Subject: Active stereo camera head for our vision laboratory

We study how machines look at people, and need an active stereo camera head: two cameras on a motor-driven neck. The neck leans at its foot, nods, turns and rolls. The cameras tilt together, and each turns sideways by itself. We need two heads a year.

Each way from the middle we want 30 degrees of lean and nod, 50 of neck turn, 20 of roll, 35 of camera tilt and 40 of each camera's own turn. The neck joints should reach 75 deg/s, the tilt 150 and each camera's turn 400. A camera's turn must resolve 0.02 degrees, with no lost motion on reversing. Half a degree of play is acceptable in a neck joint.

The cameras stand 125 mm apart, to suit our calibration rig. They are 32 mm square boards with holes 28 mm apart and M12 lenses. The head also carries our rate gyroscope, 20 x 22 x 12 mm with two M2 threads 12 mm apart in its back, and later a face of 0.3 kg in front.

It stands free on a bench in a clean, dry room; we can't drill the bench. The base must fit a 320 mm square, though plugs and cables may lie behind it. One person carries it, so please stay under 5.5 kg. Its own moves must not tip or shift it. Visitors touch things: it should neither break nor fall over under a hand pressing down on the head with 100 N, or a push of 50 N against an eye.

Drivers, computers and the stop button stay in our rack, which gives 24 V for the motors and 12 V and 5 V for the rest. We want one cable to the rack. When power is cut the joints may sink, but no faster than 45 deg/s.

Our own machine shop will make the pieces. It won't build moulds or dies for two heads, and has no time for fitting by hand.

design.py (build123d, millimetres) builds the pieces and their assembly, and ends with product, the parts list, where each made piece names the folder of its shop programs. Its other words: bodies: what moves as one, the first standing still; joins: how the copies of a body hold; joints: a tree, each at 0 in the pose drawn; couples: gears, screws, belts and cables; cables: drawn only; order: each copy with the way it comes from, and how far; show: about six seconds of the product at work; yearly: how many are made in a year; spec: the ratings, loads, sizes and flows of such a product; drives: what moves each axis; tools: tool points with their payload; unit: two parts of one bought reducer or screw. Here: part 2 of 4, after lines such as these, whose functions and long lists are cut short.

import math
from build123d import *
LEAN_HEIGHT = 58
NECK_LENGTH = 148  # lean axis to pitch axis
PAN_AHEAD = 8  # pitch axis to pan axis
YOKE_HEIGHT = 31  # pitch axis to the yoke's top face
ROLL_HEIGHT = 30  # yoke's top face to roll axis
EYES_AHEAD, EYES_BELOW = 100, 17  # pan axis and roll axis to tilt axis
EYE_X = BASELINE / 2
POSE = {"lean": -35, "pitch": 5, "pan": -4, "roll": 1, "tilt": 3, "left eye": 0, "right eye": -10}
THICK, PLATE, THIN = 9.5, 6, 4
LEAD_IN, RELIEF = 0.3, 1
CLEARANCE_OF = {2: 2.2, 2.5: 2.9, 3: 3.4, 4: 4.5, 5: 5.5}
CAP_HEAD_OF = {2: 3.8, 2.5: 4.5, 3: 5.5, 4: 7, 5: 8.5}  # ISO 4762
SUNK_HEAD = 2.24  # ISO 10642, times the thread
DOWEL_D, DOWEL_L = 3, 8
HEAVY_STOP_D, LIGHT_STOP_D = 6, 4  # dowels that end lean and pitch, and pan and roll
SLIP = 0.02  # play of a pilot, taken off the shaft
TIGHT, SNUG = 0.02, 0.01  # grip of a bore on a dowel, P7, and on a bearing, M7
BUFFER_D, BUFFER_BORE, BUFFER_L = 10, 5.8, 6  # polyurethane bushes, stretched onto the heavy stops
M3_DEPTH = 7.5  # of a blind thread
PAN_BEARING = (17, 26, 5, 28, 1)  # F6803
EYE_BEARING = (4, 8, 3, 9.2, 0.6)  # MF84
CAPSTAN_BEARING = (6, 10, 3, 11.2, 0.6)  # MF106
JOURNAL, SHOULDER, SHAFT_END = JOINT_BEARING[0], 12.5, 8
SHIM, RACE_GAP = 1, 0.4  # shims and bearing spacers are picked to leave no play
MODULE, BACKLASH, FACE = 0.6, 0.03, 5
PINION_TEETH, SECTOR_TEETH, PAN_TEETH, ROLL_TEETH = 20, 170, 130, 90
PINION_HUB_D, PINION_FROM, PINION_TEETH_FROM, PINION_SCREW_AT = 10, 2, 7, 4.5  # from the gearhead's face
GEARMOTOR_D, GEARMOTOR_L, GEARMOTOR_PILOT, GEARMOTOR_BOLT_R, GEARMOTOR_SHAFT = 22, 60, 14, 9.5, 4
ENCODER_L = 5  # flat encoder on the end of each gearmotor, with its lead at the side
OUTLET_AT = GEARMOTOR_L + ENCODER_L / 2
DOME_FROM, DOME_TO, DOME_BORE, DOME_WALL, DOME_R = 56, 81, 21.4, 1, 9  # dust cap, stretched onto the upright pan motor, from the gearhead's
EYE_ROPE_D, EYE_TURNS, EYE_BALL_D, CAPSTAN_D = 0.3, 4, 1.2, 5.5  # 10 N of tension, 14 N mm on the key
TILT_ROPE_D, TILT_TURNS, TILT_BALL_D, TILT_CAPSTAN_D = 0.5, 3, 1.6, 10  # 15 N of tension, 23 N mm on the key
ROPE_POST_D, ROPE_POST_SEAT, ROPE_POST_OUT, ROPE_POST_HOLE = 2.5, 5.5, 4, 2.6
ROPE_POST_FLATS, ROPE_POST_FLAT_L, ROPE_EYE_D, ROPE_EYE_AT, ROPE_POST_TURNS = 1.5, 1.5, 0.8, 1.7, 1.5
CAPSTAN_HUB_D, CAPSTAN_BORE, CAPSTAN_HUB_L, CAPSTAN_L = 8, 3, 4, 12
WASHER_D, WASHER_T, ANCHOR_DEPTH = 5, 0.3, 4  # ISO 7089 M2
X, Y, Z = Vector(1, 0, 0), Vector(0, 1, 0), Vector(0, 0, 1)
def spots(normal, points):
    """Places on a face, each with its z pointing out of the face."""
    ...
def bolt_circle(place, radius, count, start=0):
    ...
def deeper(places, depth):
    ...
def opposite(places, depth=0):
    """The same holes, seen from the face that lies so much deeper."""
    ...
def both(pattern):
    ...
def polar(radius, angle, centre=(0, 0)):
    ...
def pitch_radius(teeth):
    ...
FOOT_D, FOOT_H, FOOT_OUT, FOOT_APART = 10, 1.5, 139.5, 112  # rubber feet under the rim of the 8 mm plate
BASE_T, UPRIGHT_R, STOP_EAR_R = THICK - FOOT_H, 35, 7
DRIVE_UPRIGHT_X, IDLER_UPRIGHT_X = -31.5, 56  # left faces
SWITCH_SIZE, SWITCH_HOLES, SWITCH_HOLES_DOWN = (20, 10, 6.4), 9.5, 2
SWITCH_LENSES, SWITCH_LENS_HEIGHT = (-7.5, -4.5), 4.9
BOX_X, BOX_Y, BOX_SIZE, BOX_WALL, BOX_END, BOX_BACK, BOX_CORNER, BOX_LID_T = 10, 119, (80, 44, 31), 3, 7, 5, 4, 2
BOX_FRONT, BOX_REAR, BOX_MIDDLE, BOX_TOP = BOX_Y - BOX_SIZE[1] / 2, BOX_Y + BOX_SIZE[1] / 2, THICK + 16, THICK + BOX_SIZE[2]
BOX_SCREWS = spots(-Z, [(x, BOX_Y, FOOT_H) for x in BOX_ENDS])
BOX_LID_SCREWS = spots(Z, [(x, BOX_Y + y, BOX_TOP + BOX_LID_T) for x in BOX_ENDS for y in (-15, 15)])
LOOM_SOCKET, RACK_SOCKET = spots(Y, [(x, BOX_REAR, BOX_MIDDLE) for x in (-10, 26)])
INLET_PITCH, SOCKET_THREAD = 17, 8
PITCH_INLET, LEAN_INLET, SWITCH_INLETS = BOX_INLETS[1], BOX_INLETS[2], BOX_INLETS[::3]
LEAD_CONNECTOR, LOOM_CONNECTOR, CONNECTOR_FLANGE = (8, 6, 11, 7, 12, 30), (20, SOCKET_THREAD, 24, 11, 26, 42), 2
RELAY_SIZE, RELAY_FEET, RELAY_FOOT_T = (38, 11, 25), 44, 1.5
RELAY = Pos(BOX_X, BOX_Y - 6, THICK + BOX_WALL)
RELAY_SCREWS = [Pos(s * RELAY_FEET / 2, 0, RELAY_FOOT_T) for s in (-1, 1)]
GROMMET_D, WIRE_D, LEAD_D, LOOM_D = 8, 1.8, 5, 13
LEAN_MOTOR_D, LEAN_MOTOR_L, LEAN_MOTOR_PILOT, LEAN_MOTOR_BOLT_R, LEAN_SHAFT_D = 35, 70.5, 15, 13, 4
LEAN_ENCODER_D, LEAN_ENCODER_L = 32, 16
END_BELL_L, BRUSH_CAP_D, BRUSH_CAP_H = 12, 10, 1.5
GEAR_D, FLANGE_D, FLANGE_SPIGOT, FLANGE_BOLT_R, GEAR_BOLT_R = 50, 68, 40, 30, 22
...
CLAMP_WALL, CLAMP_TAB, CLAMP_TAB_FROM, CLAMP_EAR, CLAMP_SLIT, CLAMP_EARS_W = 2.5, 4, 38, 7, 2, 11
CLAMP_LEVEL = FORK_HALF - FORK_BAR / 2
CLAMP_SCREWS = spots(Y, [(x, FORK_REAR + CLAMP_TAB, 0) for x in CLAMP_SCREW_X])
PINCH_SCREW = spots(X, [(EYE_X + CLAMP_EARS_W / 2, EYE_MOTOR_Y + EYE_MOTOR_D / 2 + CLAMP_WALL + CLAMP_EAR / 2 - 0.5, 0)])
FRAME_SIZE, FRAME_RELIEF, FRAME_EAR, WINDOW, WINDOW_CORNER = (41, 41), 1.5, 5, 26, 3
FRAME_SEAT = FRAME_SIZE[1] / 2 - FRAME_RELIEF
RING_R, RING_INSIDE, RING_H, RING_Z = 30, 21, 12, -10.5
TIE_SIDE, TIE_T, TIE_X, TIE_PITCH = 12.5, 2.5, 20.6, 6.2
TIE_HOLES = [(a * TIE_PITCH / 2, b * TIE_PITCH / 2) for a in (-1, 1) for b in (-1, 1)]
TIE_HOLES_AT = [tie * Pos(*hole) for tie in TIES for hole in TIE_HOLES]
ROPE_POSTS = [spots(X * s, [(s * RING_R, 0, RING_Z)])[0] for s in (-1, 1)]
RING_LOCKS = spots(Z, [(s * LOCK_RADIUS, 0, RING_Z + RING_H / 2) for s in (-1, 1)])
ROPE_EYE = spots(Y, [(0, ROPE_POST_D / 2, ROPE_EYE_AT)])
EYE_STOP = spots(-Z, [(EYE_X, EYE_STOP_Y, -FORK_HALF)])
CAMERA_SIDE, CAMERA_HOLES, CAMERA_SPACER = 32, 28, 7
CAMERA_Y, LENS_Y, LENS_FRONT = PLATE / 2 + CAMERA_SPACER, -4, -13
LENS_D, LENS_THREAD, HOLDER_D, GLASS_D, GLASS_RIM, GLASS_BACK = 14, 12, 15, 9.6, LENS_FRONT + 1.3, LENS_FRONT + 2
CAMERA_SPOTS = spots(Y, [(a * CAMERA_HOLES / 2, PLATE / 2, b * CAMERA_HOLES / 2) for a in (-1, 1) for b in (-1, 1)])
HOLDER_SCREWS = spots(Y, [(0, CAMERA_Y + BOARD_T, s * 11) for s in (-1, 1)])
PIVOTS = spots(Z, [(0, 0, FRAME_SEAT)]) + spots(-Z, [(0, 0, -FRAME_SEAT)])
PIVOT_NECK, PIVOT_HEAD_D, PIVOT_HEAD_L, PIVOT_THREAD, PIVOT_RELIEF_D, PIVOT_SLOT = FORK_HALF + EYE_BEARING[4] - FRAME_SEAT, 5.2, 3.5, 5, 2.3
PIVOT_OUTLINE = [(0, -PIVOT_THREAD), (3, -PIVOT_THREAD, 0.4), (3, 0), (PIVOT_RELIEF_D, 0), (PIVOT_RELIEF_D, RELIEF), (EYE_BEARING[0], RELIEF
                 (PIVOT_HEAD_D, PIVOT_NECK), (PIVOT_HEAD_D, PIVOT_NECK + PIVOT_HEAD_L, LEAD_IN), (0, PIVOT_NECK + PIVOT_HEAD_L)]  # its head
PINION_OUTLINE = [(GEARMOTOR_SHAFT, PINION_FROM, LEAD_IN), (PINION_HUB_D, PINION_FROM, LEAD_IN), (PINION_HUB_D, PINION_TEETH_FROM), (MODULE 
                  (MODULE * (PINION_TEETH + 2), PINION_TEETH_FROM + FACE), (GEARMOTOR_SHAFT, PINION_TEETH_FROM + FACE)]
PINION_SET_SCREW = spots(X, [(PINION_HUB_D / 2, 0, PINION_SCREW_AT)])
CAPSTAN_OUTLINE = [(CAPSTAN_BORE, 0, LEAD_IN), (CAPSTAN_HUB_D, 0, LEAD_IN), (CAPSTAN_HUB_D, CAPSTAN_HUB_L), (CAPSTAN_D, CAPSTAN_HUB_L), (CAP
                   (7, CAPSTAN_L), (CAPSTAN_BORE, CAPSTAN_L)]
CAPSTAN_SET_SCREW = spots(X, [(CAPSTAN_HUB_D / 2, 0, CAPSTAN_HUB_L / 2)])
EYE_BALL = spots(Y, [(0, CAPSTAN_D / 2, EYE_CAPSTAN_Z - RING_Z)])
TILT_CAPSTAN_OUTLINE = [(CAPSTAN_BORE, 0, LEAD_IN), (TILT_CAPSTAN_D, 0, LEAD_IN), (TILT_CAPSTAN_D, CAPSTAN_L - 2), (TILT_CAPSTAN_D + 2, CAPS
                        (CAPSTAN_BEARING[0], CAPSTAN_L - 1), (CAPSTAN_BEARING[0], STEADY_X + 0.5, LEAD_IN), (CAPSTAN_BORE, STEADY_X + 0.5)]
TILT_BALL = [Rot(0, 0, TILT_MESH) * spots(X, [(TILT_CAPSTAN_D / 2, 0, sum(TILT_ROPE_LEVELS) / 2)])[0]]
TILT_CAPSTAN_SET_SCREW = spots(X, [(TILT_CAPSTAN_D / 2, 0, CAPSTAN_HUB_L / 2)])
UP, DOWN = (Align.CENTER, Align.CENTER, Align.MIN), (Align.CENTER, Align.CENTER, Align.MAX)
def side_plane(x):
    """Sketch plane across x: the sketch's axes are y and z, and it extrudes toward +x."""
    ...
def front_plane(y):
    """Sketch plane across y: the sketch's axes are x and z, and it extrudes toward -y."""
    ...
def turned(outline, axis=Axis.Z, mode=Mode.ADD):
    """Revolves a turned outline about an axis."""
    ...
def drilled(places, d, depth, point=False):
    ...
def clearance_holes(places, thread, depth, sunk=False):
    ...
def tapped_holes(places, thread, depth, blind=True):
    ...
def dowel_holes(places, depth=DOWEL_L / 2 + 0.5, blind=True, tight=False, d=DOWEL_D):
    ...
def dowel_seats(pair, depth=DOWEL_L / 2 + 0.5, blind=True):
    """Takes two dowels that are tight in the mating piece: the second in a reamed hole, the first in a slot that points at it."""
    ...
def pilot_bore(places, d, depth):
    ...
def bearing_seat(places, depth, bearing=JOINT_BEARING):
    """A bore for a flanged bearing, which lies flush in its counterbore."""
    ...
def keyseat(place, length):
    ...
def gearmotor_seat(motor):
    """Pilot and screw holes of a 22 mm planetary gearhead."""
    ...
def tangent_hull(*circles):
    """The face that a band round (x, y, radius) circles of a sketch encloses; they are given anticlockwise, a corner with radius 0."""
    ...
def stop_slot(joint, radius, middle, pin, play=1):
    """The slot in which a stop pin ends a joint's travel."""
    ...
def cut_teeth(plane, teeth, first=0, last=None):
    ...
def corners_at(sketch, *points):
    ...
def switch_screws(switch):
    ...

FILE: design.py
def make_connector_box():
    width, depth, height = BOX_SIZE
    with BuildPart() as box:
        with BuildSketch(Plane.XY.offset(THICK)), Locations((BOX_X, BOX_Y)):
            RectangleRounded(width, depth, BOX_CORNER)
        extrude(amount=height)
        with BuildSketch(Plane.XY.offset(THICK + BOX_WALL)), Locations((BOX_X, BOX_Y + (BOX_WALL - BOX_BACK) / 2)):
            RectangleRounded(width - 2 * BOX_END, depth - BOX_WALL - BOX_BACK, BOX_CORNER + 0.5)
        extrude(amount=height - BOX_WALL, mode=Mode.SUBTRACT)
        tapped_holes([RACK_SOCKET], 25, BOX_BACK + 2, blind=False)  # M25 x 1.5
        tapped_holes([LOOM_SOCKET], 20, BOX_BACK + 2, blind=False)  # M20 x 1.5
        tapped_holes([LEAN_INLET], 12, BOX_WALL, blind=False)  # M12 x 1
        tapped_holes([PITCH_INLET, *SWITCH_INLETS], 8, BOX_WALL, blind=False)  # M8 x 1
        tapped_holes(deeper(BOX_SCREWS, BASE_T), 3, M3_DEPTH + FOOT_H)
        tapped_holes(deeper(BOX_LID_SCREWS, BOX_LID_T), 2.5, 5)
        tapped_holes(deeper([RELAY * screw for screw in RELAY_SCREWS], RELAY_FOOT_T), 2, BOX_WALL, blind=False)
    return box.part


def make_connector_lid():
    with BuildPart() as lid:
        with BuildSketch(Plane.XY.offset(BOX_TOP)), Locations((BOX_X, BOX_Y)):
            RectangleRounded(*BOX_SIZE[:2], BOX_CORNER)
        extrude(amount=BOX_LID_T)
        clearance_holes(BOX_LID_SCREWS, 2.5, BOX_LID_T)
    return lid.part


# ================================================================ lean gear
def make_gear_flange():
    with BuildPart() as flange:
        turned(FLANGE_OUTLINE, Axis.X)
        tapped_holes(deeper(FLANGE_SCREWS, THICK), 3, DRIVE_UPRIGHT_X - FLANGE_X, blind=False)
        tapped_holes(deeper(GEAR_SCREWS, SPLINE_X - GEAR_END_X), 2.5, 7.4)
        clearance_holes(LEAN_MOTOR_SCREWS, 2.5, FLANGE_WEB)
    return flange.part


def make_spacer_ring():
    with BuildPart() as ring:
        turned(SPACER_OUTLINE, Axis.X)
        clearance_holes(GEAR_SCREWS, 2.5, SPACER_X - GEAR_END_X)
    return ring.part


def make_bearing_cap():
    with BuildPart() as cap:
        turned(CAP_OUTLINE, Axis.X)
        clearance_holes(GEAR_SCREWS, 2.5, CAP_X - GEAR_END_X)
    return cap.part


def make_output_hub():
    with BuildPart() as hub:
        turned(HUB_OUTLINE, Axis.X)
        tapped_holes(deeper(HUB_SCREWS, PLATE), 3, CHEEK_X + CUP_X, blind=False)
    return hub.part


def make_idler_stub():
    with BuildPart() as stub:
        turned(IDLER_STUB_OUTLINE, Axis.X)
    return stub.part


# ================================================================ bridge and neck
def cheek(side):
    knee = BRIDGE_UNDER - CHEEK_STRAIGHT
    outline = tangent_hull((0, 0, CHEEK_R), (BRIDGE_HALF, knee, 0), (BRIDGE_HALF, BRIDGE_UNDER, 0), (-BRIDGE_HALF, BRIDGE_UNDER, 0), (-BRIDGE_HALF, knee, 0))
    with BuildPart() as plate:
        extrude(side_plane(side * CHEEK_X) * outline, PLATE, dir=X * side)
        if side < 0:
            pilot_bore([on_axis(-CHEEK_X, X)], HUB_PILOT, PLATE)
            clearance_holes(HUB_SCREWS, 3, PLATE)
        else:
            pilot_bore([on_axis(BRACKET_HALF, X)], STUB_SEAT, PLATE)
        tapped_holes(deeper(BRIDGE_SCREWS[side], THICK), 3, M3_DEPTH)
        dowel_holes(BRIDGE_DOWELS[side], tight=True)
    return plate.part


def make_drive_cheek():
    return cheek(-1)


def make_idler_cheek():
    return cheek(1)


def make_bridge():
    with BuildPart() as bridge:
        with BuildSketch(Plane.XY.offset(BRIDGE_UNDER)) as plan:
            Rectangle(2 * BRACKET_HALF, 2 * BRIDGE_HALF)
            Rectangle(2 * TAIL_HALF, TAIL_END, align=(Align.CENTER, Align.MIN))
            fillet(corners_at(plan, *[(s * TAIL_HALF, y) for s in (-1, 1) for y in (BRIDGE_HALF, TAIL_END)]), TAIL_CORNER)
        extrude(amount=THICK)
        clearance_holes(both(BRIDGE_SCREWS), 3, THICK)
        for pair in BRIDGE_DOWELS.values():
            dowel_seats(opposite(pair))
        dowel_holes(both(WALL_DOWELS), tight=True)
        tapped_holes(deeper(FOOT_BAR_SCREWS, THICK), 3, 6)
        tapped_holes(BUSHINGS, 8, THICK, blind=False)  # M8 x 1
    return bridge.part


def neck_wall(side):
    outline = tangent_hull((-WALL_R, BRIDGE_TOP, 0), (WALL_HEEL, BRIDGE_TOP, 0), (*PITCH_MOTOR_AT, MOTOR_BOSS_R), (WEB_Y + PLATE, WEB_TOP, 0), (0, NECK_LENGTH, WALL_R))
    with BuildPart() as wall:
        extrude(side_plane(side * CHANNEL_HALF) * outline, PLATE, dir=X * side)
        bearing_seat(PITCH_SEATS[side], PLATE)
        if side < 0:
            drilled(WALL_INLET, GROMMET_D, PLATE)
            gearmotor_seat(PITCH_MOTOR)
        else:
            drilled(spots(X, [(WALL_X, *PITCH_MOTOR_AT)]), GEARMOTOR_D + 1, PLATE)
            dowel_holes(PITCH_STOP, PLATE, blind=False, tight=True, d=HEAVY_STOP_D)
        clearance_holes(WEB_SCREWS[side] + WALL_SCREWS[side], 3, PLATE, sunk=True)
        tapped_holes(deeper(GUARD_SCREWS[side], GUARD_SIZE[1]), 3, 5)
        dowel_seats(opposite(WALL_DOWELS[side]))
    return wall.part


def make_motor_wall():
    return neck_wall(-1)


def make_stop_wall():
    return neck_wall(1)


def make_web():
    with BuildPart() as web:
        with Locations((0, WEB_Y + PLATE / 2, BRIDGE_TOP)):
            Box(2 * CHANNEL_HALF, PLATE, WEB_TOP - BRIDGE_TOP, align=UP)
        tapped_holes(deeper(both(WEB_SCREWS), PLATE), 3, M3_DEPTH)
        drilled(WEB_HOLES, 2.4, PLATE)
    return web.part


def make_foot_bar():
    with BuildPart() as bar:
        Box(2 * CHANNEL_HALF, THICK, THICK, align=UP)
        tapped_holes(both(FOOT_BAR_ENDS), 3, M3_DEPTH)
        clearance_holes(FOOT_BAR_HOLES, 3, THICK)
    return bar.part


def make_guard():
    """Stands between the loom and the pitch gear, at the back of the neck."""
    width, thickness, height = GUARD_SIZE
    with BuildPart() as guard:
        with BuildSketch(front_plane(WALL_HEEL + thickness)), Locations((0, BRIDGE_TOP + 0.5)):
            RectangleRounded(width, height, 3, align=(Align.CENTER, Align.MIN))
        extrude(amount=thickness)
        clearance_holes(both(GUARD_SCREWS), 3, thickness)
    return guard.part


# ================================================================ yoke
def yoke_plate(side):
    back = LEG_TIP[0] + LEG_TIP_R
    with BuildPart() as plate:
        with BuildSketch(side_plane(side * YOKE_HALF)) as outline:
            Circle(FAN_R)
            Polygon((0, 0), (0, -2 * FAN_R), (2 * FAN_R, -2 * FAN_R), polar(2 * FAN_R, 15), align=None, mode=Mode.INTERSECT)
            add(tangent_hull((*LEG_TIP, LEG_TIP_R), (back, 0, 0), (back, YOKE_HEIGHT, 0), (YOKE_FRONT, YOKE_HEIGHT, 0), (YOKE_FRONT, YOKE_UNDER - YOKE_COVE, 0), (*LEG_KNEE, 0)))
            add(tangent_hull((0, 0, 0), (*polar(FAN_R, 15), 0), (YOKE_REAR, YOKE_HEIGHT, 0), (0, YOKE_HEIGHT, 0)))
            fillet(corners_at(outline, (back, -FAN_R)), 4.5)
        extrude(amount=side * THIN)
        pilot_bore([on_axis(side * YOKE_HALF, X * -side)], SHAFT_END, THIN)
        clearance_holes(STUB_SCREWS[side], 2.5, THIN, sunk=True)
        clearance_holes(YOKE_SCREWS[side], 3, THIN)
        dowel_seats(opposite(YOKE_DOWELS[side]), THIN, blind=False)
        if side < 0:
            clearance_holes(SECTOR_SCREWS, 3, THIN, sunk=True)
            tapped_holes(deeper(switch_screws(PAN_SWITCH), SWITCH_SIZE[2]), 2, THIN, blind=False)
            tapped_holes(deeper([TERMINAL * screw for screw in TERMINAL_SCREWS], TERMINAL_SEAT), 2.5, THIN, blind=False)
        else:
            extrude(side_plane(YOKE_HALF) * stop_slot("pitch", PITCH_STOP_R, PITCH_STOP_ANGLE, BUFFER_D), THIN, dir=X, mode=Mode.SUBTRACT)
            tapped_holes([CLIP], 2.5, THIN, blind=False)
    return plate.part


def make_sector_plate():
    return yoke_plate(-1)


def make_stop_plate():
    return yoke_plate(1)


def make_yoke_top():
    with BuildPart() as top:
        with BuildSketch(front_plane(YOKE_REAR)) as section:
            with Locations((0, YOKE_HEIGHT)):
                Rectangle(2 * YOKE_HALF, PLATE + YOKE_COVE, align=(Align.CENTER, Align.MAX))
            with Locations((0, YOKE_UNDER)):
                RectangleRounded(2 * (YOKE_HALF - YOKE_LIP), 3 * YOKE_COVE, YOKE_COVE, align=(Align.CENTER, Align.MAX), mode=Mode.SUBTRACT)
        extrude(amount=YOKE_REAR - YOKE_FRONT)
        pilot_bore([PAN_SEAT], PAN_RECESS, PLATE)
        clearance_holes([PAN_SEAT * screw for screw in PAN_SCREWS], 3, PLATE, sunk=True)
        tapped_holes(deeper(both(YOKE_SCREWS), THIN), 3, M3_DEPTH)
        dowel_holes(both(YOKE_DOWELS), tight=True)
    return top.part


def make_pitch_stub():
    with BuildPart() as stub:
        turned(PITCH_STUB_OUTLINE, Axis.X)
        tapped_holes(deeper(STUB_SCREWS[1], THIN), 2.5, FACE, blind=False)
    return stub.part


def sector_blank():
    tip = pitch_radius(SECTOR_TEETH) + MODULE
    with BuildPart() as blank:
        with BuildSketch(side_plane(-YOKE_HALF)):
            ends = [polar(tip, PITCH_MESH + s * SECTOR_HALF) for s in (-1, 1)]
            add(tangent_hull((0, 0, SECTOR_HUB_R), (*ends[0], 0), (*ends[1], 0)))
            with BuildLine():
                ThreePointArc(ends[0], polar(tip, PITCH_MESH), ends[1])
                Line(*ends[::-1])
            make_face()
        extrude(amount=FACE)
        pilot_bore([on_axis(-YOKE_HALF)], STUB_FLANGE_D, FACE)
        tapped_holes(deeper(SECTOR_SCREWS, THIN), 3, FACE, blind=False)
    return blank.part


def make_pitch_sector():
    step = 360 / SECTOR_TEETH
    with BuildPart() as sector:
        add(sector_blank())
        cut_teeth(side_plane(-YOKE_HALF), SECTOR_TEETH, math.floor((PITCH_MESH - SECTOR_HALF) / step) - 1, math.ceil((PITCH_MESH + SECTOR_HALF) / step) + 1)
    return sector.part


def make_pinion():
    with BuildPart() as pinion:
        turned(PINION_OUTLINE)
        cut_teeth(Plane.XY.offset(PINION_TEETH_FROM), PINION_TEETH)
        tapped_holes(PINION_SET_SCREW, 2.5, PINION_HUB_D / 2, blind=False)
    return pinion.part


# ================================================================ pan stage
def pan_gear_blank():
    with BuildPart() as blank:
        turned(PAN_GEAR_OUTLINE)
        tapped_holes(deeper(PAN_SCREWS, PLATE), 3, PAN_GEAR_TOP, blind=False)
        extrude(Plane.XY.offset(PAN_GEAR_TOP) * stop_slot("pan", PAN_STOP_R, 180, LIGHT_STOP_D), STOP_GROOVE_DEPTH, dir=-Z, mode=Mode.SUBTRACT)
    return blank.part


def make_pan_gear():
    with BuildPart() as gear:
        add(pan_gear_blank())
        cut_teeth(Plane.XY.offset(PAN_GEAR_TOP - FACE), PAN_TEETH)
    return gear.part


def make_pan_axle():
    with BuildPart() as axle:
        turned(PAN_AXLE_OUTLINE)
        tapped_holes([Pos(0, 0, AXLE_END)], 5, AXLE_THREAD)
    return axle.part


def make_axle_cap():
    with BuildPart() as cap:
        turned(AXLE_CAP_OUTLINE)
    return cap.part


def make_platform():
    r, rear = PLATFORM_CORNER, REAR_BLOCK_Y + PLATE
    outline = tangent_hull((-BLOCK_HALF, FRONT_BLOCK_Y + r, r), (BLOCK_HALF, FRONT_BLOCK_Y + r, r), (*PAN_MOTOR_AT, MOTOR_BOSS_R - 1), (PLATFORM_RIGHT - r, 3 * r, r),
                           (BLOCK_HALF, rear - r, r), (PLATFORM_LEFT + r, rear - r, r), (PLATFORM_LEFT + r, -2 * r, r))
    with BuildPart() as platform:
        extrude(Plane.XY.offset(PLATFORM_UNDER) * outline, PLATE, dir=Z)
        with Locations((0, 0, PLATFORM_TOP)):
            Cylinder(PLATFORM_HUB_D / 2, PLATFORM_HUB_TOP - PLATFORM_TOP, align=UP)
        drilled(spots(-Z, [(0, 0, PLATFORM_UNDER)]), PLATFORM_RECESS, PAN_NECK_TOP + RELIEF - PLATFORM_UNDER)
        with Locations((0, 0, PAN_NECK_TOP)):
            Cylinder(PAN_SHOULDER / 2, RELIEF, align=UP)
        pilot_bore(opposite(PAN_SEATS[1:]), PAN_BEARING[0], AXLE_SEAT)
        clearance_holes(AXLE_SCREW, 5, PLATE, sunk=True)
        gearmotor_seat(PAN_MOTOR)
        for y in BLOCK_SCREWS:
            clearance_holes(BLOCK_SCREWS[y], 3, PLATE, sunk=True)
            dowel_holes(BLOCK_DOWELS[y], PLATE, blind=False, tight=True)
        clearance_holes(JUNCTION_SCREWS, 3, PLATE, sunk=True)
        dowel_holes(PAN_STOP_PIN, PLATE, blind=False, tight=True, d=LIGHT_STOP_D)
    return platform.part


def roll_block(y, *more):
    foot = [(-BLOCK_HALF, PLATFORM_TOP, 0), (BLOCK_HALF, PLATFORM_TOP, 0), (BLOCK_HALF, ROLL_HEIGHT, 0), (0, ROLL_HEIGHT, BLOCK_R + 1)]
    extrude(front_plane(y) * tangent_hull(*foot, *more), PLATE, dir=Y)
    tapped_holes(deeper(BLOCK_SCREWS[y], PLATE), 3, M3_DEPTH)
    dowel_seats(opposite(BLOCK_DOWELS[y]), BLOCK_DOWEL_L + 0.5)


def make_front_block():
    with BuildPart() as block:
        roll_block(FRONT_BLOCK_Y, (-BLOCK_HALF, ROLL_HEIGHT, 0))
        bearing_seat(ROLL_SEATS[:1], PLATE)
    return block.part


def make_rear_block():
    corners = [(PLATFORM_LEFT + PLATFORM_CORNER, PLATFORM_TOP, 0), (BLOCK_HALF, PLATFORM_TOP, 0), (BLOCK_HALF, ROLL_HEIGHT + BLOCK_R, 0), (*ROLL_MOTOR_AT, MOTOR_BOSS_R - 2)]
    with BuildPart() as block:
        extrude(front_plane(REAR_BLOCK_Y) * tangent_hull(*corners), PLATE, dir=Y)
        tapped_holes(deeper(BLOCK_SCREWS[REAR_BLOCK_Y], PLATE), 3, M3_DEPTH)
        dowel_seats(opposite(BLOCK_DOWELS[REAR_BLOCK_Y]), BLOCK_DOWEL_L + 0.5)
        bearing_seat(ROLL_SEATS[1:], PLATE)
        gearmotor_seat(ROLL_MOTOR)
        dowel_holes(ROLL_STOP_PIN, PLATE, blind=False, tight=True, d=LIGHT_STOP_D)
    return block.part


def make_junction_box():
    width, depth, height = JUNCTION_SIZE
    with BuildPart() as box:
        with BuildSketch(front_plane(depth)), Locations((JUNCTION_X, JUNCTION_Z)):
            RectangleRounded(width, height, 1)
        extrude(amount=depth)
        with BuildSketch(front_plane(depth)), Locations((JUNCTION_X, JUNCTION_Z)):
            RectangleRounded(width - 2 * JUNCTION_WALL, height - 2 * PLATE, BOARD_CORNER + 0.5)
        extrude(amount=depth - JUNCTION_FLOOR - BOARD_BOSS, mode=Mode.SUBTRACT)
        with BuildSketch(front_plane(JUNCTION_FLOOR + BOARD_BOSS)), Locations((JUNCTION_X, JUNCTION_Z)):
            RectangleRounded(width - 2 * JUNCTION_WALL, 2 * BOARD_HOLES[-1][1] - 5.5, BOARD_CORNER + 0.5)
        extrude(amount=BOARD_BOSS, mode=Mode.SUBTRACT)
        with Locations((JUNCTION_X - width / 2, depth, JUNCTION_Z)):
            Box(4 * JUNCTION_WALL, 2 * LEAD_SLOT_SIZE[0], LEAD_SLOT_SIZE[1], mode=Mode.SUBTRACT)
        tapped_holes(deeper(BOARD_SCREWS, BOARD_T), 2, JUNCTION_FLOOR + BOARD_BOSS, blind=False)
        tapped_holes(deeper(LID_SCREWS, THIN), 2.5, 5)
        tapped_holes(deeper(JUNCTION_SCREWS, PLATE), 3, PLATE + 1, blind=False)
    return box.part


def make_junction_lid():
    with BuildPart() as lid:
        with BuildSketch(front_plane(JUNCTION_SIZE[1] + THIN)), Locations((JUNCTION_X, JUNCTION_Z)):
            RectangleRounded(JUNCTION_SIZE[0], JUNCTION_SIZE[2], 1)
        extrude(amount=THIN)
        tapped_holes([HEAD_GLAND], 20, THIN, blind=False)  # M20 x 1.5
        clearance_holes(LID_SCREWS, 2.5, THIN)
    return lid.part


def make_head_board():
    with BuildPart() as board:
        with BuildSketch():
            RectangleRounded(*BOARD_SIZE, BOARD_CORNER)
            with Locations(*BOARD_HOLES):
                Circle(1.1, mode=Mode.SUBTRACT)
        extrude(amount=BOARD_T)
    return board.part


# ================================================================ roll and head
def make_roll_shaft():
    with BuildPart() as shaft:
        turned(ROLL_SHAFT_OUTLINE, Axis.Y)
        tapped_holes(deeper(ROLL_SCREWS, HEAD_PLATE_T), 2.5, THIN, blind=False)
        tapped_holes(ROLL_END, 4, ROLL_THREAD)
        keyseat(KEY, KEY_L)
    return shaft.part


def roll_gear_blank():
    with BuildPart() as blank:
        turned(ROLL_GEAR_OUTLINE, Axis.Y)
        extrude(front_plane(ROLL_GEAR_Y) * stop_slot("roll", ROLL_STOP_R, 180, LIGHT_STOP_D), FACE, dir=Y, mode=Mode.SUBTRACT)
        tapped_holes(ROLL_SET_SCREW, 3, ROLL_HUB_D / 2, blind=False)
    return blank.part

def make_roll_gear():
    with BuildPart() as gear:
        add(roll_gear_blank())
        with Locations((0, ROLL_GEAR_Y, 0)):
            Box(KEY_W, ROLL_END_Y - ROLL_GEAR_Y, KEYWAY_TO, align=(Align.CENTER, Align.MIN, Align.MIN), mode=Mode.SUBTRACT)
        cut_teeth(ROLL_TEETH_PLANE, ROLL_TEETH)
    return gear.part


def make_head_plate():
    half, top = HEAD_PLATE_HALF, HEAD_PLATE_TOP
    with BuildPart() as plate:
        with BuildSketch(front_plane(HEAD_PLATE_Y + HEAD_PLATE_T)) as outline:
            Polygon((-HEAD_PLATE_CHIN, POST_HEEL - 1), (HEAD_PLATE_CHIN, POST_HEEL - 1), (half, HEAD_PLATE_JAW), (half, top), (-half, top), (-half, HEAD_PLATE_JAW), align=None)
            fillet(outline.vertices(), 3)
        extrude(amount=HEAD_PLATE_T)
        pilot_bore(spots(Y, [(0, HEAD_PLATE_Y + HEAD_PLATE_T, EYES_BELOW)]), SHAFT_END, HEAD_PLATE_T)
        clearance_holes(ROLL_SCREWS_ON_HEAD, 2.5, HEAD_PLATE_T, sunk=True)
        clearance_holes(POST_SCREWS, 3, HEAD_PLATE_T, sunk=True)
        dowel_seats(opposite(POST_DOWELS), HEAD_PLATE_T, blind=False)
        clearance_holes(GYRO_SCREWS + PLUG_SCREWS, 2, HEAD_PLATE_T)
    return plate.part


def make_post():
    top, rear, inside = POST_HALF, HEAD_PLATE_Y, POST_HALF - POST_BAR
    knee = rear - 12
    with BuildPart() as post:
        with BuildSketch(side_plane(POST_LEFT)) as outline:
            Polygon((POST_FRONT, -top), (POST_TOE, -top), (knee, POST_HEEL - 6), (rear, POST_HEEL), (rear, top), (POST_FRONT, top), align=None)
            fillet(corners_at(outline, (knee, POST_HEEL - 6)), 12)
        extrude(amount=POST_RIGHT - POST_LEFT)
        with BuildSketch(side_plane(POST_LEFT)) as pocket:
            Polygon((-top, -inside), (POST_TOE, -inside), (knee - 3, POST_HEEL + POST_BAR - 6), (knee, POST_HEEL + POST_BAR), (rear + 9, POST_HEEL + POST_BAR), (rear + 9, inside), (-top, inside),
                    align=None)
            fillet(corners_at(pocket, (POST_TOE, -inside)), 5)
        extrude(amount=POST_WALL_X - POST_LEFT, mode=Mode.SUBTRACT)
        with BuildSketch(side_plane(BOSS_LEFT)):
            Circle(BOSS_D / 2)
        extrude(amount=POST_RIGHT - BOSS_LEFT)
        with BuildSketch(side_plane(POST_RIGHT)):  # its lobe carries the stop screw up to the drum's groove
            add(tangent_hull((0, 0, INNER_BOSS_D / 2), (*TILT_STOP_AT, KNURL_D / 2)))
        extrude(amount=BOSS_RIGHT - POST_RIGHT)
        bearing_seat(TILT_SEATS, BOSS_RIGHT - BOSS_LEFT)
        pilot_bore(opposite([TILT_MOTOR]), TILT_MOTOR_PILOT, POST_RIGHT - POST_WALL_X)
        clearance_holes(TILT_MOTOR_SCREWS, 2, POST_RIGHT - POST_WALL_X, sunk=True)
        tapped_holes(STOP_SCREW, 4, STOP_THREAD, blind=False)
        tapped_holes(deeper(POST_SCREWS, HEAD_PLATE_T), 3, 6)
        tapped_holes(FACE_HOLE, 3, 6)
        tapped_holes(deeper(STEADY_SCREWS, STEADY_X - POST_RIGHT), 2.5, 9)
        dowel_holes(POST_DOWELS, tight=True)
        dowel_holes(FACE_PIN, DOWEL_L - 1, tight=True)
    return post.part


def make_stop_screw():
    with BuildPart() as screw:
        turned(STOP_SCREW_OUTLINE)
    return screw.part


def make_tilt_shaft():
    with BuildPart() as shaft:
        turned(TILT_SHAFT_OUTLINE, Axis.X)
        with Locations((-FORK_X - RELIEF, FLAT - SHAFT_END / 2, 0)):
            Box(FORK_BAR, SHAFT_END, SHAFT_END, align=(Align.MAX, Align.MAX, Align.CENTER), mode=Mode.SUBTRACT)
        keyseat(DRUM_KEY, DRUM_KEY_L)
    return shaft.part


def tilt_drum_blank():
    with BuildPart() as blank:
        turned(DRUM_OUTLINE, Axis.X)
        extrude(side_plane(DRUM_FLOOR) * stop_slot("tilt", TILT_STOP_R, TILT_STOP_ANGLE, DOWEL_D), STOP_GROOVE_DEPTH, dir=X, mode=Mode.SUBTRACT)
        tapped_holes(DRUM_ANCHOR, 2, ANCHOR_DEPTH - 0.2)
        drilled(DRUM_POST, ROPE_POST_HOLE, (DRUM_D - DRUM_BORE) / 2 + 1)
        tapped_holes(DRUM_POST_LOCK, 2, DRUM_L - DRUM_POST_X, blind=False)
        drilled(DRUM_SET_SCREW, CLEARANCE_OF[2.5], DRUM_SCREW_WAY)
        tapped_holes(DRUM_SET_SCREW, 2.5, STEP_D / 2, blind=False)
    return blank.part


def make_tilt_drum():  # recess, keyway, stop groove and the rope's holes
    with BuildPart() as drum:
        add(tilt_drum_blank())
        with Locations((DRUM_FLOOR, 0, 0)):
            Box(FORK_X - DRUM_FLOOR, KEYWAY_TO, KEY_W, align=(Align.MIN, Align.MIN, Align.CENTER), mode=Mode.SUBTRACT)
    return drum.part


def make_tilt_capstan():
    with BuildPart() as capstan:
        turned(TILT_CAPSTAN_OUTLINE)
        tapped_holes(TILT_CAPSTAN_SET_SCREW, 2, TILT_CAPSTAN_D / 2, blind=False)
        drilled(TILT_BALL, TILT_BALL_D, TILT_CAPSTAN_D / 2)
    return capstan.part


def make_capstan_bracket():
    front, rear = ((*hole, STEADY_FOOT_R) for hole in STEADY_HOLES)
    with BuildPart() as bracket:
        extrude(side_plane(STEADY_X) * tangent_hull((*polar(TILT_CENTRES, TILT_MESH), STEADY_R), rear, front), THIN, dir=-X)
        extrude(side_plane(STEADY_X) * tangent_hull(rear, front), STEADY_X - POST_RIGHT, dir=-X)
        pilot_bore([STEADY_SEAT], CAPSTAN_BEARING[1] - SNUG, THIN)
        clearance_holes(STEADY_SCREWS, 2.5, STEADY_X - POST_RIGHT)
    return bracket.part


def make_rope_post():  # flats and cross hole
    with BuildPart() as post:
        with Locations((0, 0, -ROPE_POST_SEAT)):
            Cylinder(ROPE_POST_D / 2, ROPE_POST_SEAT + ROPE_POST_OUT, align=UP)
        with Locations(*[(s * (ROPE_POST_FLATS + ROPE_POST_D) / 2, 0, ROPE_POST_OUT) for s in (-1, 1)]):
            Box(ROPE_POST_D, ROPE_POST_D, ROPE_POST_FLAT_L, align=DOWN, mode=Mode.SUBTRACT)
        drilled(ROPE_EYE, ROPE_EYE_D, ROPE_POST_D)
    return post.part


def make_eye_capstan():
    with BuildPart() as capstan:
        turned(CAPSTAN_OUTLINE)
        tapped_holes(CAPSTAN_SET_SCREW, 2, CAPSTAN_HUB_D / 2, blind=False)
        drilled(EYE_BALL, EYE_BALL_D, CAPSTAN_D / 2)
    return capstan.part


# ================================================================ eyes
def make_eye_fork():
    """The right fork; turned over, it is the left one."""
    end, root = EYE_X + FINGER_R, FORK_X + FORK_BAR
    with BuildPart() as fork:
        with BuildSketch(Plane.XY.offset(-FORK_HALF)) as plan:
            Polygon((FORK_X, FORK_Y), (EYE_X - FINGER_R, FORK_Y), (EYE_X - FINGER_R, 0), (end, 0), (end, FORK_REAR), (FORK_X, FORK_REAR), align=None)
            with Locations((EYE_X, 0)):
                Circle(FINGER_R)
            fillet(corners_at(plan, (EYE_X - FINGER_R, FORK_Y)), 6.5)
        extrude(amount=2 * FORK_HALF)
        with BuildSketch(front_plane(FORK_REAR)), Locations((root, 0)):
            RectangleRounded(2 * EYE_X, 2 * FORK_OPENING, FORK_CORNER, align=(Align.MIN, Align.CENTER))
        extrude(amount=FORK_REAR + FINGER_R, mode=Mode.SUBTRACT)
        with BuildSketch(side_plane(FORK_X)) as lug:
            Circle(LUG_R)
            Rectangle(FORK_Y, 2 * LUG_R, align=(Align.MIN, Align.CENTER))
            with Locations((FORK_Y, 0)):
                Rectangle(FORK_BAR, 2 * FORK_OPENING, align=(Align.MIN, Align.CENTER))
            fillet(corners_at(lug, (FORK_Y, LUG_R), (FORK_Y, -LUG_R)), FORK_CORNER)
        extrude(amount=FORK_BAR)
        pilot_bore([on_axis(FORK_X)], SHAFT_END, FORK_BAR)
        tapped_holes(FORK_SET_SCREW, 3, LUG_R, blind=False)
        with Locations((FORK_X, 0, 0)):
            Box(FORK_BAR, FORK_SLIT, LUG_R + 1, align=(Align.MIN, Align.CENTER, Align.MAX), mode=Mode.SUBTRACT)
        clearance_holes(FORK_PINCH, 2.5, FORK_REAR)
        tapped_holes(FORK_PINCH, 2.5, FORK_REAR + LUG_R, blind=False)
        pilot_bore(PIVOT_SEATS, EYE_BEARING[1] - SNUG, FORK_BAR)
        dowel_holes(EYE_STOP, FORK_BAR, blind=False, tight=True)
        tapped_holes([Pos(0, 0, s * CLAMP_LEVEL) * hole for hole in deeper(CLAMP_SCREWS, CLAMP_TAB) for s in (-1, 1)], 2.5, 4.7)
    return fork.part


def make_motor_clamp():
    outside = EYE_MOTOR_D / 2 + CLAMP_WALL
    with BuildPart() as clamp:
        with BuildSketch(Plane.XY.offset(-FORK_BAR / 2)) as plan:
            with Locations((CLAMP_TAB_FROM, FORK_REAR)):
                Rectangle(EYE_X - CLAMP_TAB_FROM, CLAMP_TAB, align=Align.MIN)
            with Locations((EYE_X, EYE_MOTOR_Y)):
                Circle(outside)
                Rectangle(CLAMP_EARS_W, outside + CLAMP_EAR, align=(Align.CENTER, Align.MIN))
                Circle(EYE_MOTOR_D / 2, mode=Mode.SUBTRACT)
                Rectangle(CLAMP_SLIT, outside + CLAMP_EAR, align=(Align.CENTER, Align.MIN), mode=Mode.SUBTRACT)
            fillet(corners_at(plan, (EYE_X - outside + 3, FORK_REAR + CLAMP_TAB)), 1.5)
        extrude(amount=FORK_BAR)
        clearance_holes(CLAMP_SCREWS, 2.5, CLAMP_TAB)
        clearance_holes(PINCH_SCREW, 2.5, CLAMP_EARS_W / 2)
        tapped_holes(PINCH_SCREW, 2.5, CLAMP_EARS_W, blind=False)
    return clamp.part


def tie_holes(on_ring):
    return [hole for hole in TIE_HOLES_AT if (abs(hole.position.X) > TIE_X) == on_ring]


def make_camera_frame():
    with BuildPart() as frame:
        with BuildSketch(front_plane(PLATE / 2)):
            Rectangle(*FRAME_SIZE)
            RectangleRounded(WINDOW, WINDOW, WINDOW_CORNER, mode=Mode.SUBTRACT)
            with Locations((0, FRAME_SEAT + 3), (0, -FRAME_SEAT - 3)):
                RectangleRounded(FRAME_SIZE[0] - 2 * FRAME_EAR, 6, 2, mode=Mode.SUBTRACT)
        extrude(amount=PLATE)
        tapped_holes(PIVOTS, 3, FRAME_SEAT - WINDOW / 2, blind=False)
        tapped_holes(tie_holes(False), 2, PLATE, blind=False)
        tapped_holes(CAMERA_SPOTS, 2, 4)
    return frame.part


def make_half_ring():
    with BuildPart() as ring:
        with BuildSketch(Plane.XY.offset(RING_Z - RING_H / 2)):
            Circle(RING_R)
            Circle(RING_INSIDE, mode=Mode.SUBTRACT)
            Rectangle(2 * RING_R, RING_R, align=(Align.CENTER, Align.MAX), mode=Mode.SUBTRACT)
            with Locations(*[(s * (RING_R + RING_INSIDE) / 2, 0) for s in (-1, 1)]):
                Rectangle(RING_R - RING_INSIDE, PLATE / 2, align=(Align.CENTER, Align.MAX))
        extrude(amount=RING_H)
        tapped_holes(tie_holes(True), 2, 4.2)
        drilled(ROPE_POSTS, ROPE_POST_HOLE, ROPE_POST_SEAT, point=True)
        tapped_holes(RING_LOCKS, 2, RING_H / 2, blind=False)
    return ring.part


def make_tie_plate():
    with BuildPart() as plate:
        with BuildSketch():
            RectangleRounded(TIE_SIDE, TIE_SIDE, 0.5)
            with Locations(*TIE_HOLES):
                Circle(CLEARANCE_OF[2] / 2, mode=Mode.SUBTRACT)
        extrude(amount=TIE_T)
    return plate.part


def make_pivot_screw():
    with BuildPart() as screw:
        turned(PIVOT_OUTLINE)
        with Locations((0, 0, PIVOT_NECK + PIVOT_HEAD_L)):
            Box(PIVOT_HEAD_D, *PIVOT_SLOT, align=DOWN, mode=Mode.SUBTRACT)
    return screw.part


# ================================================================ bought pieces
def revolved(outline, axis=Axis.Z):
    with BuildPart() as piece:
        turned(outline, axis)
    return piece.part


def tube(bore, d, start, end, axis=Axis.Z):
    return revolved([(bore, start), (d, start), (d, end), (bore, end)], axis)


def socket_screw(outline, key, top, depth):
    with BuildPart() as screw:
        turned(outline)
        with BuildSketch(Plane.XY.offset(top)):
            RegularPolygon(key / 2, 6, major_radius=False)
        extrude(amount=-depth, mode=Mode.SUBTRACT)
    return screw.part


def cap_screw(d, length):
    head = CAP_HEAD_OF[d]
    return socket_screw([(0, -length), (d, -length, 0.12 * d), (d, 0), (head, 0), (head, d, 0.08 * d), (0, d)], 0.8 * d, d, 0.55 * d)


def sunk_screw(d, length):
    head = SUNK_HEAD * d
    return socket_screw([(0, -length), (d, -length, 0.1 * d), (d, (d - head) / 2), (head, 0), (0, 0)], 0.65 * d, 0, 0.44 * d)


def set_screw(d, length):
    return socket_screw([(0, -length), (d, -length, 0.12 * d), (d, 0), (0, 0)], 0.5 * d, 0, 0.39 * length)


def dowel(d=DOWEL_D, length=DOWEL_L):
    return revolved([(0, 0), (d, 0, d / 10), (d, length, d / 10), (0, length)])


def parallel_key(length):
    with BuildPart() as key:
        with BuildSketch():
            SlotOverall(length, KEY_W)
        extrude(amount=KEY_W)
    return key.part


def race(bearing):
    return bearing[0] + 0.32 * (bearing[1] - bearing[0])


def raceway(bearing, play):
    """The track of the balls, which holds the two rings of a flanged bearing together."""
    d, middle, ball = race(bearing) + play, -bearing[2] / 2, (bearing[1] - bearing[0]) / 8
    return [(d, middle - ball - play / 8), (d + 1.5 * ball, middle - ball - play / 8), (d + 1.5 * ball, middle + ball + play / 8), (d, middle + ball + play / 8)]


def inner_ring(bearing):
    """The flange's side lies on z = 0."""
    return revolved([(bearing[0], -bearing[2]), (race(bearing), -bearing[2]), *raceway(bearing, 0), (race(bearing), 0), (bearing[0], 0)])


def outer_ring(bearing):
    _, outside, width, flange, rim = bearing
    return revolved([(race(bearing) + RACE_GAP, -width), (outside, -width, 0.2), (outside, -rim), (flange, -rim), (flange, 0), (race(bearing) + RACE_GAP, 0), *raceway(bearing, RACE_GAP)[::-1]])


def plain_outer_ring(bearing):
    return revolved([(race(bearing) + RACE_GAP, 0), (bearing[1], 0, LEAD_IN), (bearing[1], bearing[2], LEAD_IN), (race(bearing) + RACE_GAP, bearing[2])])


def motor_case(d, length, pilot, pilot_length, shaft, screws=(), thread=2):
    """A motor's face lies on z = 0, its body below."""
    with BuildPart() as case:
        turned([(0, -length), (d, -length, 0.5), (d, 0, LEAD_IN), (pilot - SLIP, 0), (pilot - SLIP, pilot_length), (shaft + 0.1, pilot_length), (shaft + 0.1, -8), (0, -8)])
        if screws:
            drilled(screws, thread, 5)
    return case.part


def motor_shaft(d, length, flat_from):
    with BuildPart() as shaft:
        turned([(0, -7.9), (d, -7.9), (d, length, 0.2), (0, length)])
        with Locations((d / 2 - FLAT, 0, flat_from)):
            Box(d, d, length, align=(Align.MIN, Align.CENTER, Align.MIN), mode=Mode.SUBTRACT)
    return shaft.part


def make_circular_spline():
    with BuildPart() as spline:
        turned([(CUP_D + 0.2, SPACER_X - 1.5), (SPLINE_PILOT - SLIP, SPACER_X - 1.5), (SPLINE_PILOT - SLIP, SPACER_X), (GEAR_D, SPACER_X, SEAM), (GEAR_D, SPLINE_X, SEAM),
                (SPLINE_PILOT - SLIP, SPLINE_X), (SPLINE_PILOT - SLIP, SPLINE_X + 1.5), (CUP_D + 0.2, SPLINE_X + 1.5)], Axis.X)
        clearance_holes(GEAR_SCREWS, 2.5, SPLINE_X - GEAR_END_X)
    return spline.part


def make_flexspline():
    floor = CUP_X + CUP_BOSS
    with BuildPart() as cup:
        turned([(CUP_BORE, CUP_X), (25, CUP_X), (25, floor - 0.5), (CUP_D, floor - 0.5), (CUP_D, SPLINE_X + 1.5), (CUP_D - 1, SPLINE_X + 1.5), (CUP_D - 1, floor), (CUP_BORE, floor)], Axis.X)
        clearance_holes(CUP_SCREWS, 3, CUP_BOSS)
    return cup.part


def make_wave_generator():
    """Cam and flexible bearing on their hub, placed like the motor's shaft."""
    with BuildPart() as generator:
        turned([(LEAN_SHAFT_D, 8.5), (CUP_D - 1.2, 8.5, LEAD_IN), (CUP_D - 1.2, 13.2, LEAD_IN), (10, 13.2), (10, 17), (LEAN_SHAFT_D, 17)])
        drilled(WAVE_SET_SCREW, 2.5, 5)
    return generator.part


def make_lean_motor():
    seam = END_BELL_L - LEAN_MOTOR_L
    with BuildPart() as motor:
        add(motor_case(LEAN_MOTOR_D, LEAN_MOTOR_L, LEAN_MOTOR_PILOT, 2, LEAN_SHAFT_D, LEAN_MOTOR_HOLES, 2.5))
        turned([(LEAN_MOTOR_D - 2 * SEAM, seam), (LEAN_MOTOR_D + 2 * SEAM, seam - 2 * SEAM), (LEAN_MOTOR_D + 2 * SEAM, seam + 2 * SEAM)], mode=Mode.SUBTRACT)
        with Locations((0, 0, seam - END_BELL_L / 2)):
            Cylinder(BRUSH_CAP_D / 2, LEAN_MOTOR_D + 2 * BRUSH_CAP_H, rotation=(90, 0, 0))
    return motor.part


def flat_encoder(d, motor_length):
    end = -motor_length - ENCODER_L
    return revolved([(0, end), (d, end, 0.5), (d, -motor_length), (0, -motor_length)])


def make_lean_encoder():
    end = -LEAN_MOTOR_L - LEAN_ENCODER_L
    return revolved([(0, end), (LEAN_ENCODER_D, end, 1), (LEAN_ENCODER_D, -LEAN_MOTOR_L), (0, -LEAN_MOTOR_L)])


def make_encoder_cap():
    return revolved([(0, -ENCODER_CAP_L), (EYE_MOTOR_D, -ENCODER_CAP_L, 0.5), (EYE_MOTOR_D, 0), (0, 0)])


def make_eye_encoder():
    with BuildPart() as encoder:
        with Locations((0, 0, -EYE_MOTOR_L)):
            Cylinder(EYE_MOTOR_D / 2, EYE_ENCODER_L, align=DOWN)
        with Locations((EYE_MOTOR_D / 2 + 0.5, 0, -EYE_MOTOR_L)):
            Box(4, 7, 6, align=DOWN)
    return encoder.part


def make_encoder_dome():
    """A soft cap that is pushed over the pan motor's encoder."""
    with BuildPart() as dome:
        with Locations((0, 0, DOME_FROM)):
            Cylinder(GEARMOTOR_D / 2 + DOME_WALL, DOME_TO - DOME_FROM, align=UP)
            fillet(dome.edges().sort_by(Axis.Z)[-1], DOME_R)
        with BuildPart(mode=Mode.SUBTRACT) as room:
            with Locations((0, 0, DOME_FROM)):
                Cylinder(DOME_BORE / 2, DOME_TO - DOME_FROM - DOME_WALL, align=UP)
            fillet(room.edges().sort_by(Axis.Z)[-1], DOME_R - DOME_WALL)
        drilled(spots(-X, [(-GEARMOTOR_D / 2 - DOME_WALL, 0, OUTLET_AT)]), WIRE_D + 1, 2 * DOME_WALL)
    return dome.part


def make_camera_board():
    with BuildPart() as board:
        with BuildSketch(front_plane(CAMERA_Y + BOARD_T)):
            RectangleRounded(CAMERA_SIDE, CAMERA_SIDE, 1)
        extrude(amount=BOARD_T)
        with Locations((0, CAMERA_Y + BOARD_T + 1.5, -3)):
            Box(16, 3, 10)
        with Locations((0, CAMERA_Y + BOARD_T + 2, 6)):
            Box(8, 4, 5)
        with Locations(*[(s * 10.5, CAMERA_Y - 0.7, z) for s in (-1, 1) for z in (-7, -2, 4)]):
            Box(2, 1.4, 3.2)
        drilled(deeper(CAMERA_SPOTS, -CAMERA_SPACER - BOARD_T), 2.2, BOARD_T)
        drilled(HOLDER_SCREWS, 1.6, BOARD_T)
    return board.part


def make_camera_lens():
    """Holder and M12 x 0.5 lens."""
    with BuildPart() as lens:
        turned([(0, GLASS_BACK), (GLASS_D, GLASS_BACK), (GLASS_D, GLASS_RIM), (GLASS_D - 0.8, GLASS_RIM), (GLASS_D - 0.8, LENS_FRONT + 1), (LENS_THREAD, LENS_FRONT), (LENS_D, LENS_FRONT, LEAD_IN),
                (LENS_D, LENS_Y - 3), (LENS_THREAD, LENS_Y - 3), (LENS_THREAD, LENS_Y), (HOLDER_D, LENS_Y), (HOLDER_D, CAMERA_Y), (0, CAMERA_Y)], Axis.Y)
        with Locations((0, CAMERA_Y - 2, 0)):
            Box(17, 4, 17)
            Box(3.5, 4, 26)
        with Locations(*HOLDER_SCREWS):
            Cylinder(0.8, BOARD_T, align=DOWN)
            Cylinder(1.5, 1, align=UP)
    return lens.part


def make_lens_glass():
    return revolved([(0, LENS_FRONT + 0.6), (4, LENS_FRONT + 0.7), (GLASS_D - 1, GLASS_RIM), (GLASS_D, GLASS_RIM), (GLASS_D, GLASS_BACK), (0, GLASS_BACK)], Axis.Y)


def make_gyroscope():
    with BuildPart() as gyro:
        Box(GYRO_SIZE[0], GYRO_SIZE[2], GYRO_SIZE[1], align=UP)
        chamfer(gyro.edges(), 0.5)
        drilled(opposite([Pos(*hole) for hole in GYRO_HOLES]), 2, 5)
    return gyro.part


def make_eye_plug():
    with BuildPart() as plug:
        Box(PLUG_SIZE[0], PLUG_SIZE[2], PLUG_SIZE[1], align=UP)
        drilled(opposite(PLUG_HOLES), 2, 5)
    return plug.part


def make_home_switch():
    with BuildPart() as switch:
        Box(*SWITCH_SIZE, align=UP)
        drilled(switch_screws(Pos()), 2.2, SWITCH_SIZE[2])
        drilled(spots(Y, [(x, SWITCH_SIZE[1] / 2, SWITCH_LENS_HEIGHT) for x in SWITCH_LENSES]), 2, 1)
    return switch.part


def terminal_poles():
    return spots(-Y, [(-TERMINAL_FOOT - TERMINAL_SIZE[0] / 2, 0, s * TERMINAL_POLES / 2) for s in (-1, 1)])


def make_terminal_block():
    with BuildPart() as block:
        with Locations((-TERMINAL_FOOT, 0, 0)):
            Box(*TERMINAL_SIZE, align=(Align.MAX, Align.MIN, Align.CENTER))
        with Locations((0, 3.5, 0)):
            Box(TERMINAL_FOOT, 8, 16, align=(Align.MAX, Align.MIN, Align.CENTER))
        drilled(TERMINAL_SCREWS, CLEARANCE_OF[2.5], TERMINAL_SEAT)
        drilled(opposite(TERMINAL_SCREWS), 4.8, 6)
        drilled(terminal_poles(), 2, 4)
    return block.part


def make_cable_tag():
    with BuildPart() as tag:
        Box(12, 3.5, 20)
        drilled(spots(Z, [(-3, 0, 10)]), 2.2, 20)
    return tag.part


def gland(thread, bore, flats, length):
    with BuildPart() as body:
        turned([(bore, -thread * 0.4), (thread, -thread * 0.4), (thread, 0), (thread, length * 0.3), (flats, length * 0.3), (flats, length, length * 0.2), (bore, length)])
        with BuildSketch():
            RegularPolygon(flats / 2, 6, major_radius=False)
            Circle(bore / 2, mode=Mode.SUBTRACT)
        extrude(amount=length * 0.2)
    return body.part


def make_rack_socket():
    with BuildPart() as socket:
        turned([(0, -SOCKET_THREAD), (25, -SOCKET_THREAD), (25, 0), (29, 0), (29, 3), (27, 3), (27, 16, 0.5), (23, 16), (23, 6), (0, 6)])
        with Locations((0, 11.5, 6)):
            Box(2, 2, 10, align=UP)
    return socket.part


def panel_socket(connector):
    thread, inside, flange, nose, *_ = connector
    top, bore = CONNECTOR_FLANGE + nose, 0.75 * thread
    with BuildPart() as socket:
        turned([(0, -inside), (thread, -inside), (thread, top, 0.5), (bore, top), (bore, CONNECTOR_FLANGE), (0, CONNECTOR_FLANGE)])
        with BuildSketch():
            RegularPolygon(flange / 2, 6, major_radius=False)
        extrude(amount=CONNECTOR_FLANGE)
        with Locations((0, bore / 2, CONNECTOR_FLANGE)):
            Box(thread / 10, thread / 10, nose, align=UP)
    return socket.part


def cable_plug(connector):
    """Placed like its socket."""
    thread, _, _, nose, d, length = connector
    nut, end = CONNECTOR_FLANGE + 1.4 * nose, CONNECTOR_FLANGE + length
    return revolved([(thread, CONNECTOR_FLANGE + 1), (d, CONNECTOR_FLANGE + 1, 0.5), (d, nut, 0.5), (d - 2, nut), (d - 2, end, d / 8), (0, end), (0, CONNECTOR_FLANGE + nose), (thread, CONNECTOR_FLANGE + nose)])


def make_brake_relay():
    with BuildPart() as relay:
        Box(*RELAY_SIZE, align=UP)
        Box(RELAY_FEET + 6, 7, RELAY_FOOT_T, align=UP)
        clearance_holes(RELAY_SCREWS, 2, RELAY_FOOT_T)
    return relay.part


def make_lead_clip():
    with BuildPart() as clip:
        Box(*LEAD_CLIP_SIZE, align=UP)
        drilled(spots(X, [(LEAD_CLIP_SIZE[0] / 2, 0, LEAD_CLIP_AT)]), WIRE_D + 0.1, LEAD_CLIP_SIZE[0])
    return clip.part


def make_yoke_clip():
    """A P-clip, with its screw hole on the origin."""
    loop = (CLIP_TAB, LEAD_D / 2 + CLIP_T)
    with BuildPart() as clip:
        with BuildSketch(front_plane(CLIP_W / 2)):
            with Locations((-CLIP_W / 2, 0)):
                Rectangle(CLIP_TAB + CLIP_W / 2, 2 * CLIP_T, align=Align.MIN)
            with Locations(loop):
                Circle(LEAD_D / 2 + CLIP_T)
                Circle(LEAD_D / 2, mode=Mode.SUBTRACT)
        extrude(amount=CLIP_W)
        clearance_holes([Pos(0, 0, 2 * CLIP_T)], 2.5, 2 * CLIP_T)
    return clip.part


def swage_ball(d):
    with BuildPart() as ball:
        Sphere(d / 2)
    return ball.part


def make_wall_grommet():
    bore, lip = LEAD_D + 0.1, GROMMET_D + 2
    return revolved([(bore, -PLATE - 1.5), (lip, -PLATE - 1.5), (lip, -PLATE), (GROMMET_D, -PLATE), (GROMMET_D, 0), (lip, 0), (lip, 1.5, 0.5), (bore, 1.5)])


def make_slot_grommet():
    """Slides into the junction box's slot, and the lid holds it there."""
    (depth, width), lip, outside = LEAD_SLOT_SIZE, 1, JUNCTION_X - JUNCTION_SIZE[0] / 2
    with BuildPart() as grommet:
        with Locations((outside + JUNCTION_WALL / 2, JUNCTION_SIZE[1], JUNCTION_Z)):
            Box(JUNCTION_WALL, depth, width, align=(Align.CENTER, Align.MAX, Align.CENTER))
            with Locations(*[(s * (JUNCTION_WALL + lip) / 2, 0, 0) for s in (-1, 1)]):
                Box(lip, depth + 1.5 * lip, width + 3 * lip, align=(Align.CENTER, Align.MAX, Align.CENTER))
        with BuildSketch(side_plane(outside - lip)), Locations((LEAD_SLOT_Y, JUNCTION_Z)):
            RectangleRounded(5, width - 2.5, 1)
        extrude(amount=JUNCTION_WALL + 2 * lip, mode=Mode.SUBTRACT)
    return grommet.part


# ================================================================ links in the pose
AXIS = Pos(0, 0, LEAN_HEIGHT)
PAN_SEAT = Pos(0, -PAN_AHEAD, YOKE_HEIGHT)
ROLL_TEETH_PLANE = Plane((0, ROLL_GEAR_Y, 0), x_dir=Z, z_dir=Y)
WAVE_SET_SCREW = spots(X, [(5, 0, 15.2)])

NECK = AXIS * Rot(POSE["lean"], 0, 0)
YOKE = NECK * Pos(0, 0, NECK_LENGTH) * Rot(POSE["pitch"], 0, 0)
PAN = YOKE * PAN_SEAT * Rot(0, 0, POSE["pan"])
ROLL = PAN * Pos(0, 0, ROLL_HEIGHT) * Rot(0, POSE["roll"], 0)
HEAD = ROLL * HEAD_ON_ROLL
TILT = HEAD * Rot(POSE["tilt"], 0, 0)
SIDES = {-1: "left", 1: "right"}
FORKS = {-1: TILT * Rot(0, 180, 0), 1: TILT}

CLAMPS = {s: TILT * Pos(0, 0, CLAMP_LEVEL) * Rot(0, 90 - 90 * s, 0) for s in SIDES}
EYES = {s: TILT * Pos(s * EYE_X, 0, 0) * Rot(0, 0, POSE[f"{SIDES[s]} eye"]) for s in SIDES}
EYE_MOTORS = {s: TILT * spots(-Z, [(s * EYE_X, EYE_MOTOR_Y, EYE_MOTOR_FACE[s])])[0] for s in SIDES}
EYE_CAPSTANS = {s: EYE_MOTORS[s] * Pos(0, 0, EYE_MOTOR_FACE[s] - EYE_CAPSTAN_Z) for s in SIDES}
LEAN_MOTOR = AXIS * on_axis(DRIVE_UPRIGHT_X)


def meshed(motor, gear, teeth):
    """The place of a gearmotor's shaft, turned so that its pinion's gap faces a tooth of the gear."""
    line, back = (gear.inverse() * motor).position, (motor.inverse() * gear).position
    way = Plane(gear).z_dir.dot(Plane(motor).z_dir)
    turn = math.degrees(math.atan2(back.Y, back.X) + way * math.atan2(line.Y, line.X) * teeth / PINION_TEETH)
    return motor * Rot(0, 0, turn + 180 / PINION_TEETH)


GEARMOTORS = [NECK * PITCH_MOTOR, PAN * PAN_MOTOR, PAN * ROLL_MOTOR]
PINIONS = [meshed(*stage) for stage in zip(GEARMOTORS, (YOKE * Plane.YZ.location, YOKE * PAN_SEAT, ROLL * ROLL_TEETH_PLANE.location), (SECTOR_TEETH, PAN_TEETH, ROLL_TEETH))]
CAPSTAN_SET_SCREWS = [capstan * spots(X, [(CAPSTAN_BORE / 2 - FLAT + 3, 0, CAPSTAN_HUB_L / 2)])[0] for capstan in (HEAD * TILT_CAPSTAN, *EYE_CAPSTANS.values())]
ROPE_ANCHOR = deeper([TILT * anchor for anchor in DRUM_ANCHOR], -TILT_ROPE_D)
BUFFERS = LEAN_STOPS + [NECK * deeper(PITCH_STOP, PLATE + BUFFER_L - PITCH_STOP_L)[0]]
CAPSTAN_SEAT = HEAD * deeper([STEADY_SEAT], -CAPSTAN_BEARING[4])[0]
JOINT_SEATS = [*(NECK * PITCH_SEATS[s][0] for s in SIDES), *(PAN * seat for seat in ROLL_SEATS), *(HEAD * seat for seat in TILT_SEATS)]
EYE_SEATS = [FORKS[s] * seat for s in SIDES for seat in deeper(PIVOT_SEATS, -EYE_BEARING[4])]
GEARMOTOR_HOLES = bolt_circle(Pos(), GEARMOTOR_BOLT_R, 3)
LEAN_MOTOR_HOLES = bolt_circle(Pos(), LEAN_MOTOR_BOLT_R, 3, 90)
TILT_MOTOR_HOLES = bolt_circle(Pos(), TILT_MOTOR_BOLT_R, 2, 90)


def placed(piece, link, places):
    return [link * place * piece for place in places]


def seated(places, reach, length):
    """Set screws of that length whose points reach so deep."""
    return deeper(places, reach - length)


def on_eyes(places):
    return [EYES[s] * place for s in SIDES for place in places]


def end_ball(d, side=1):
    """The place of the ball on a rope's end, in the mouth of a post's cross hole."""
    return Pos(0, side * (ROPE_POST_D + math.sqrt(d ** 2 - ROPE_EYE_D ** 2)) / 2, ROPE_EYE_AT)


if __name__ == "__main__":
    WORLD, pin = Pos(), dowel()
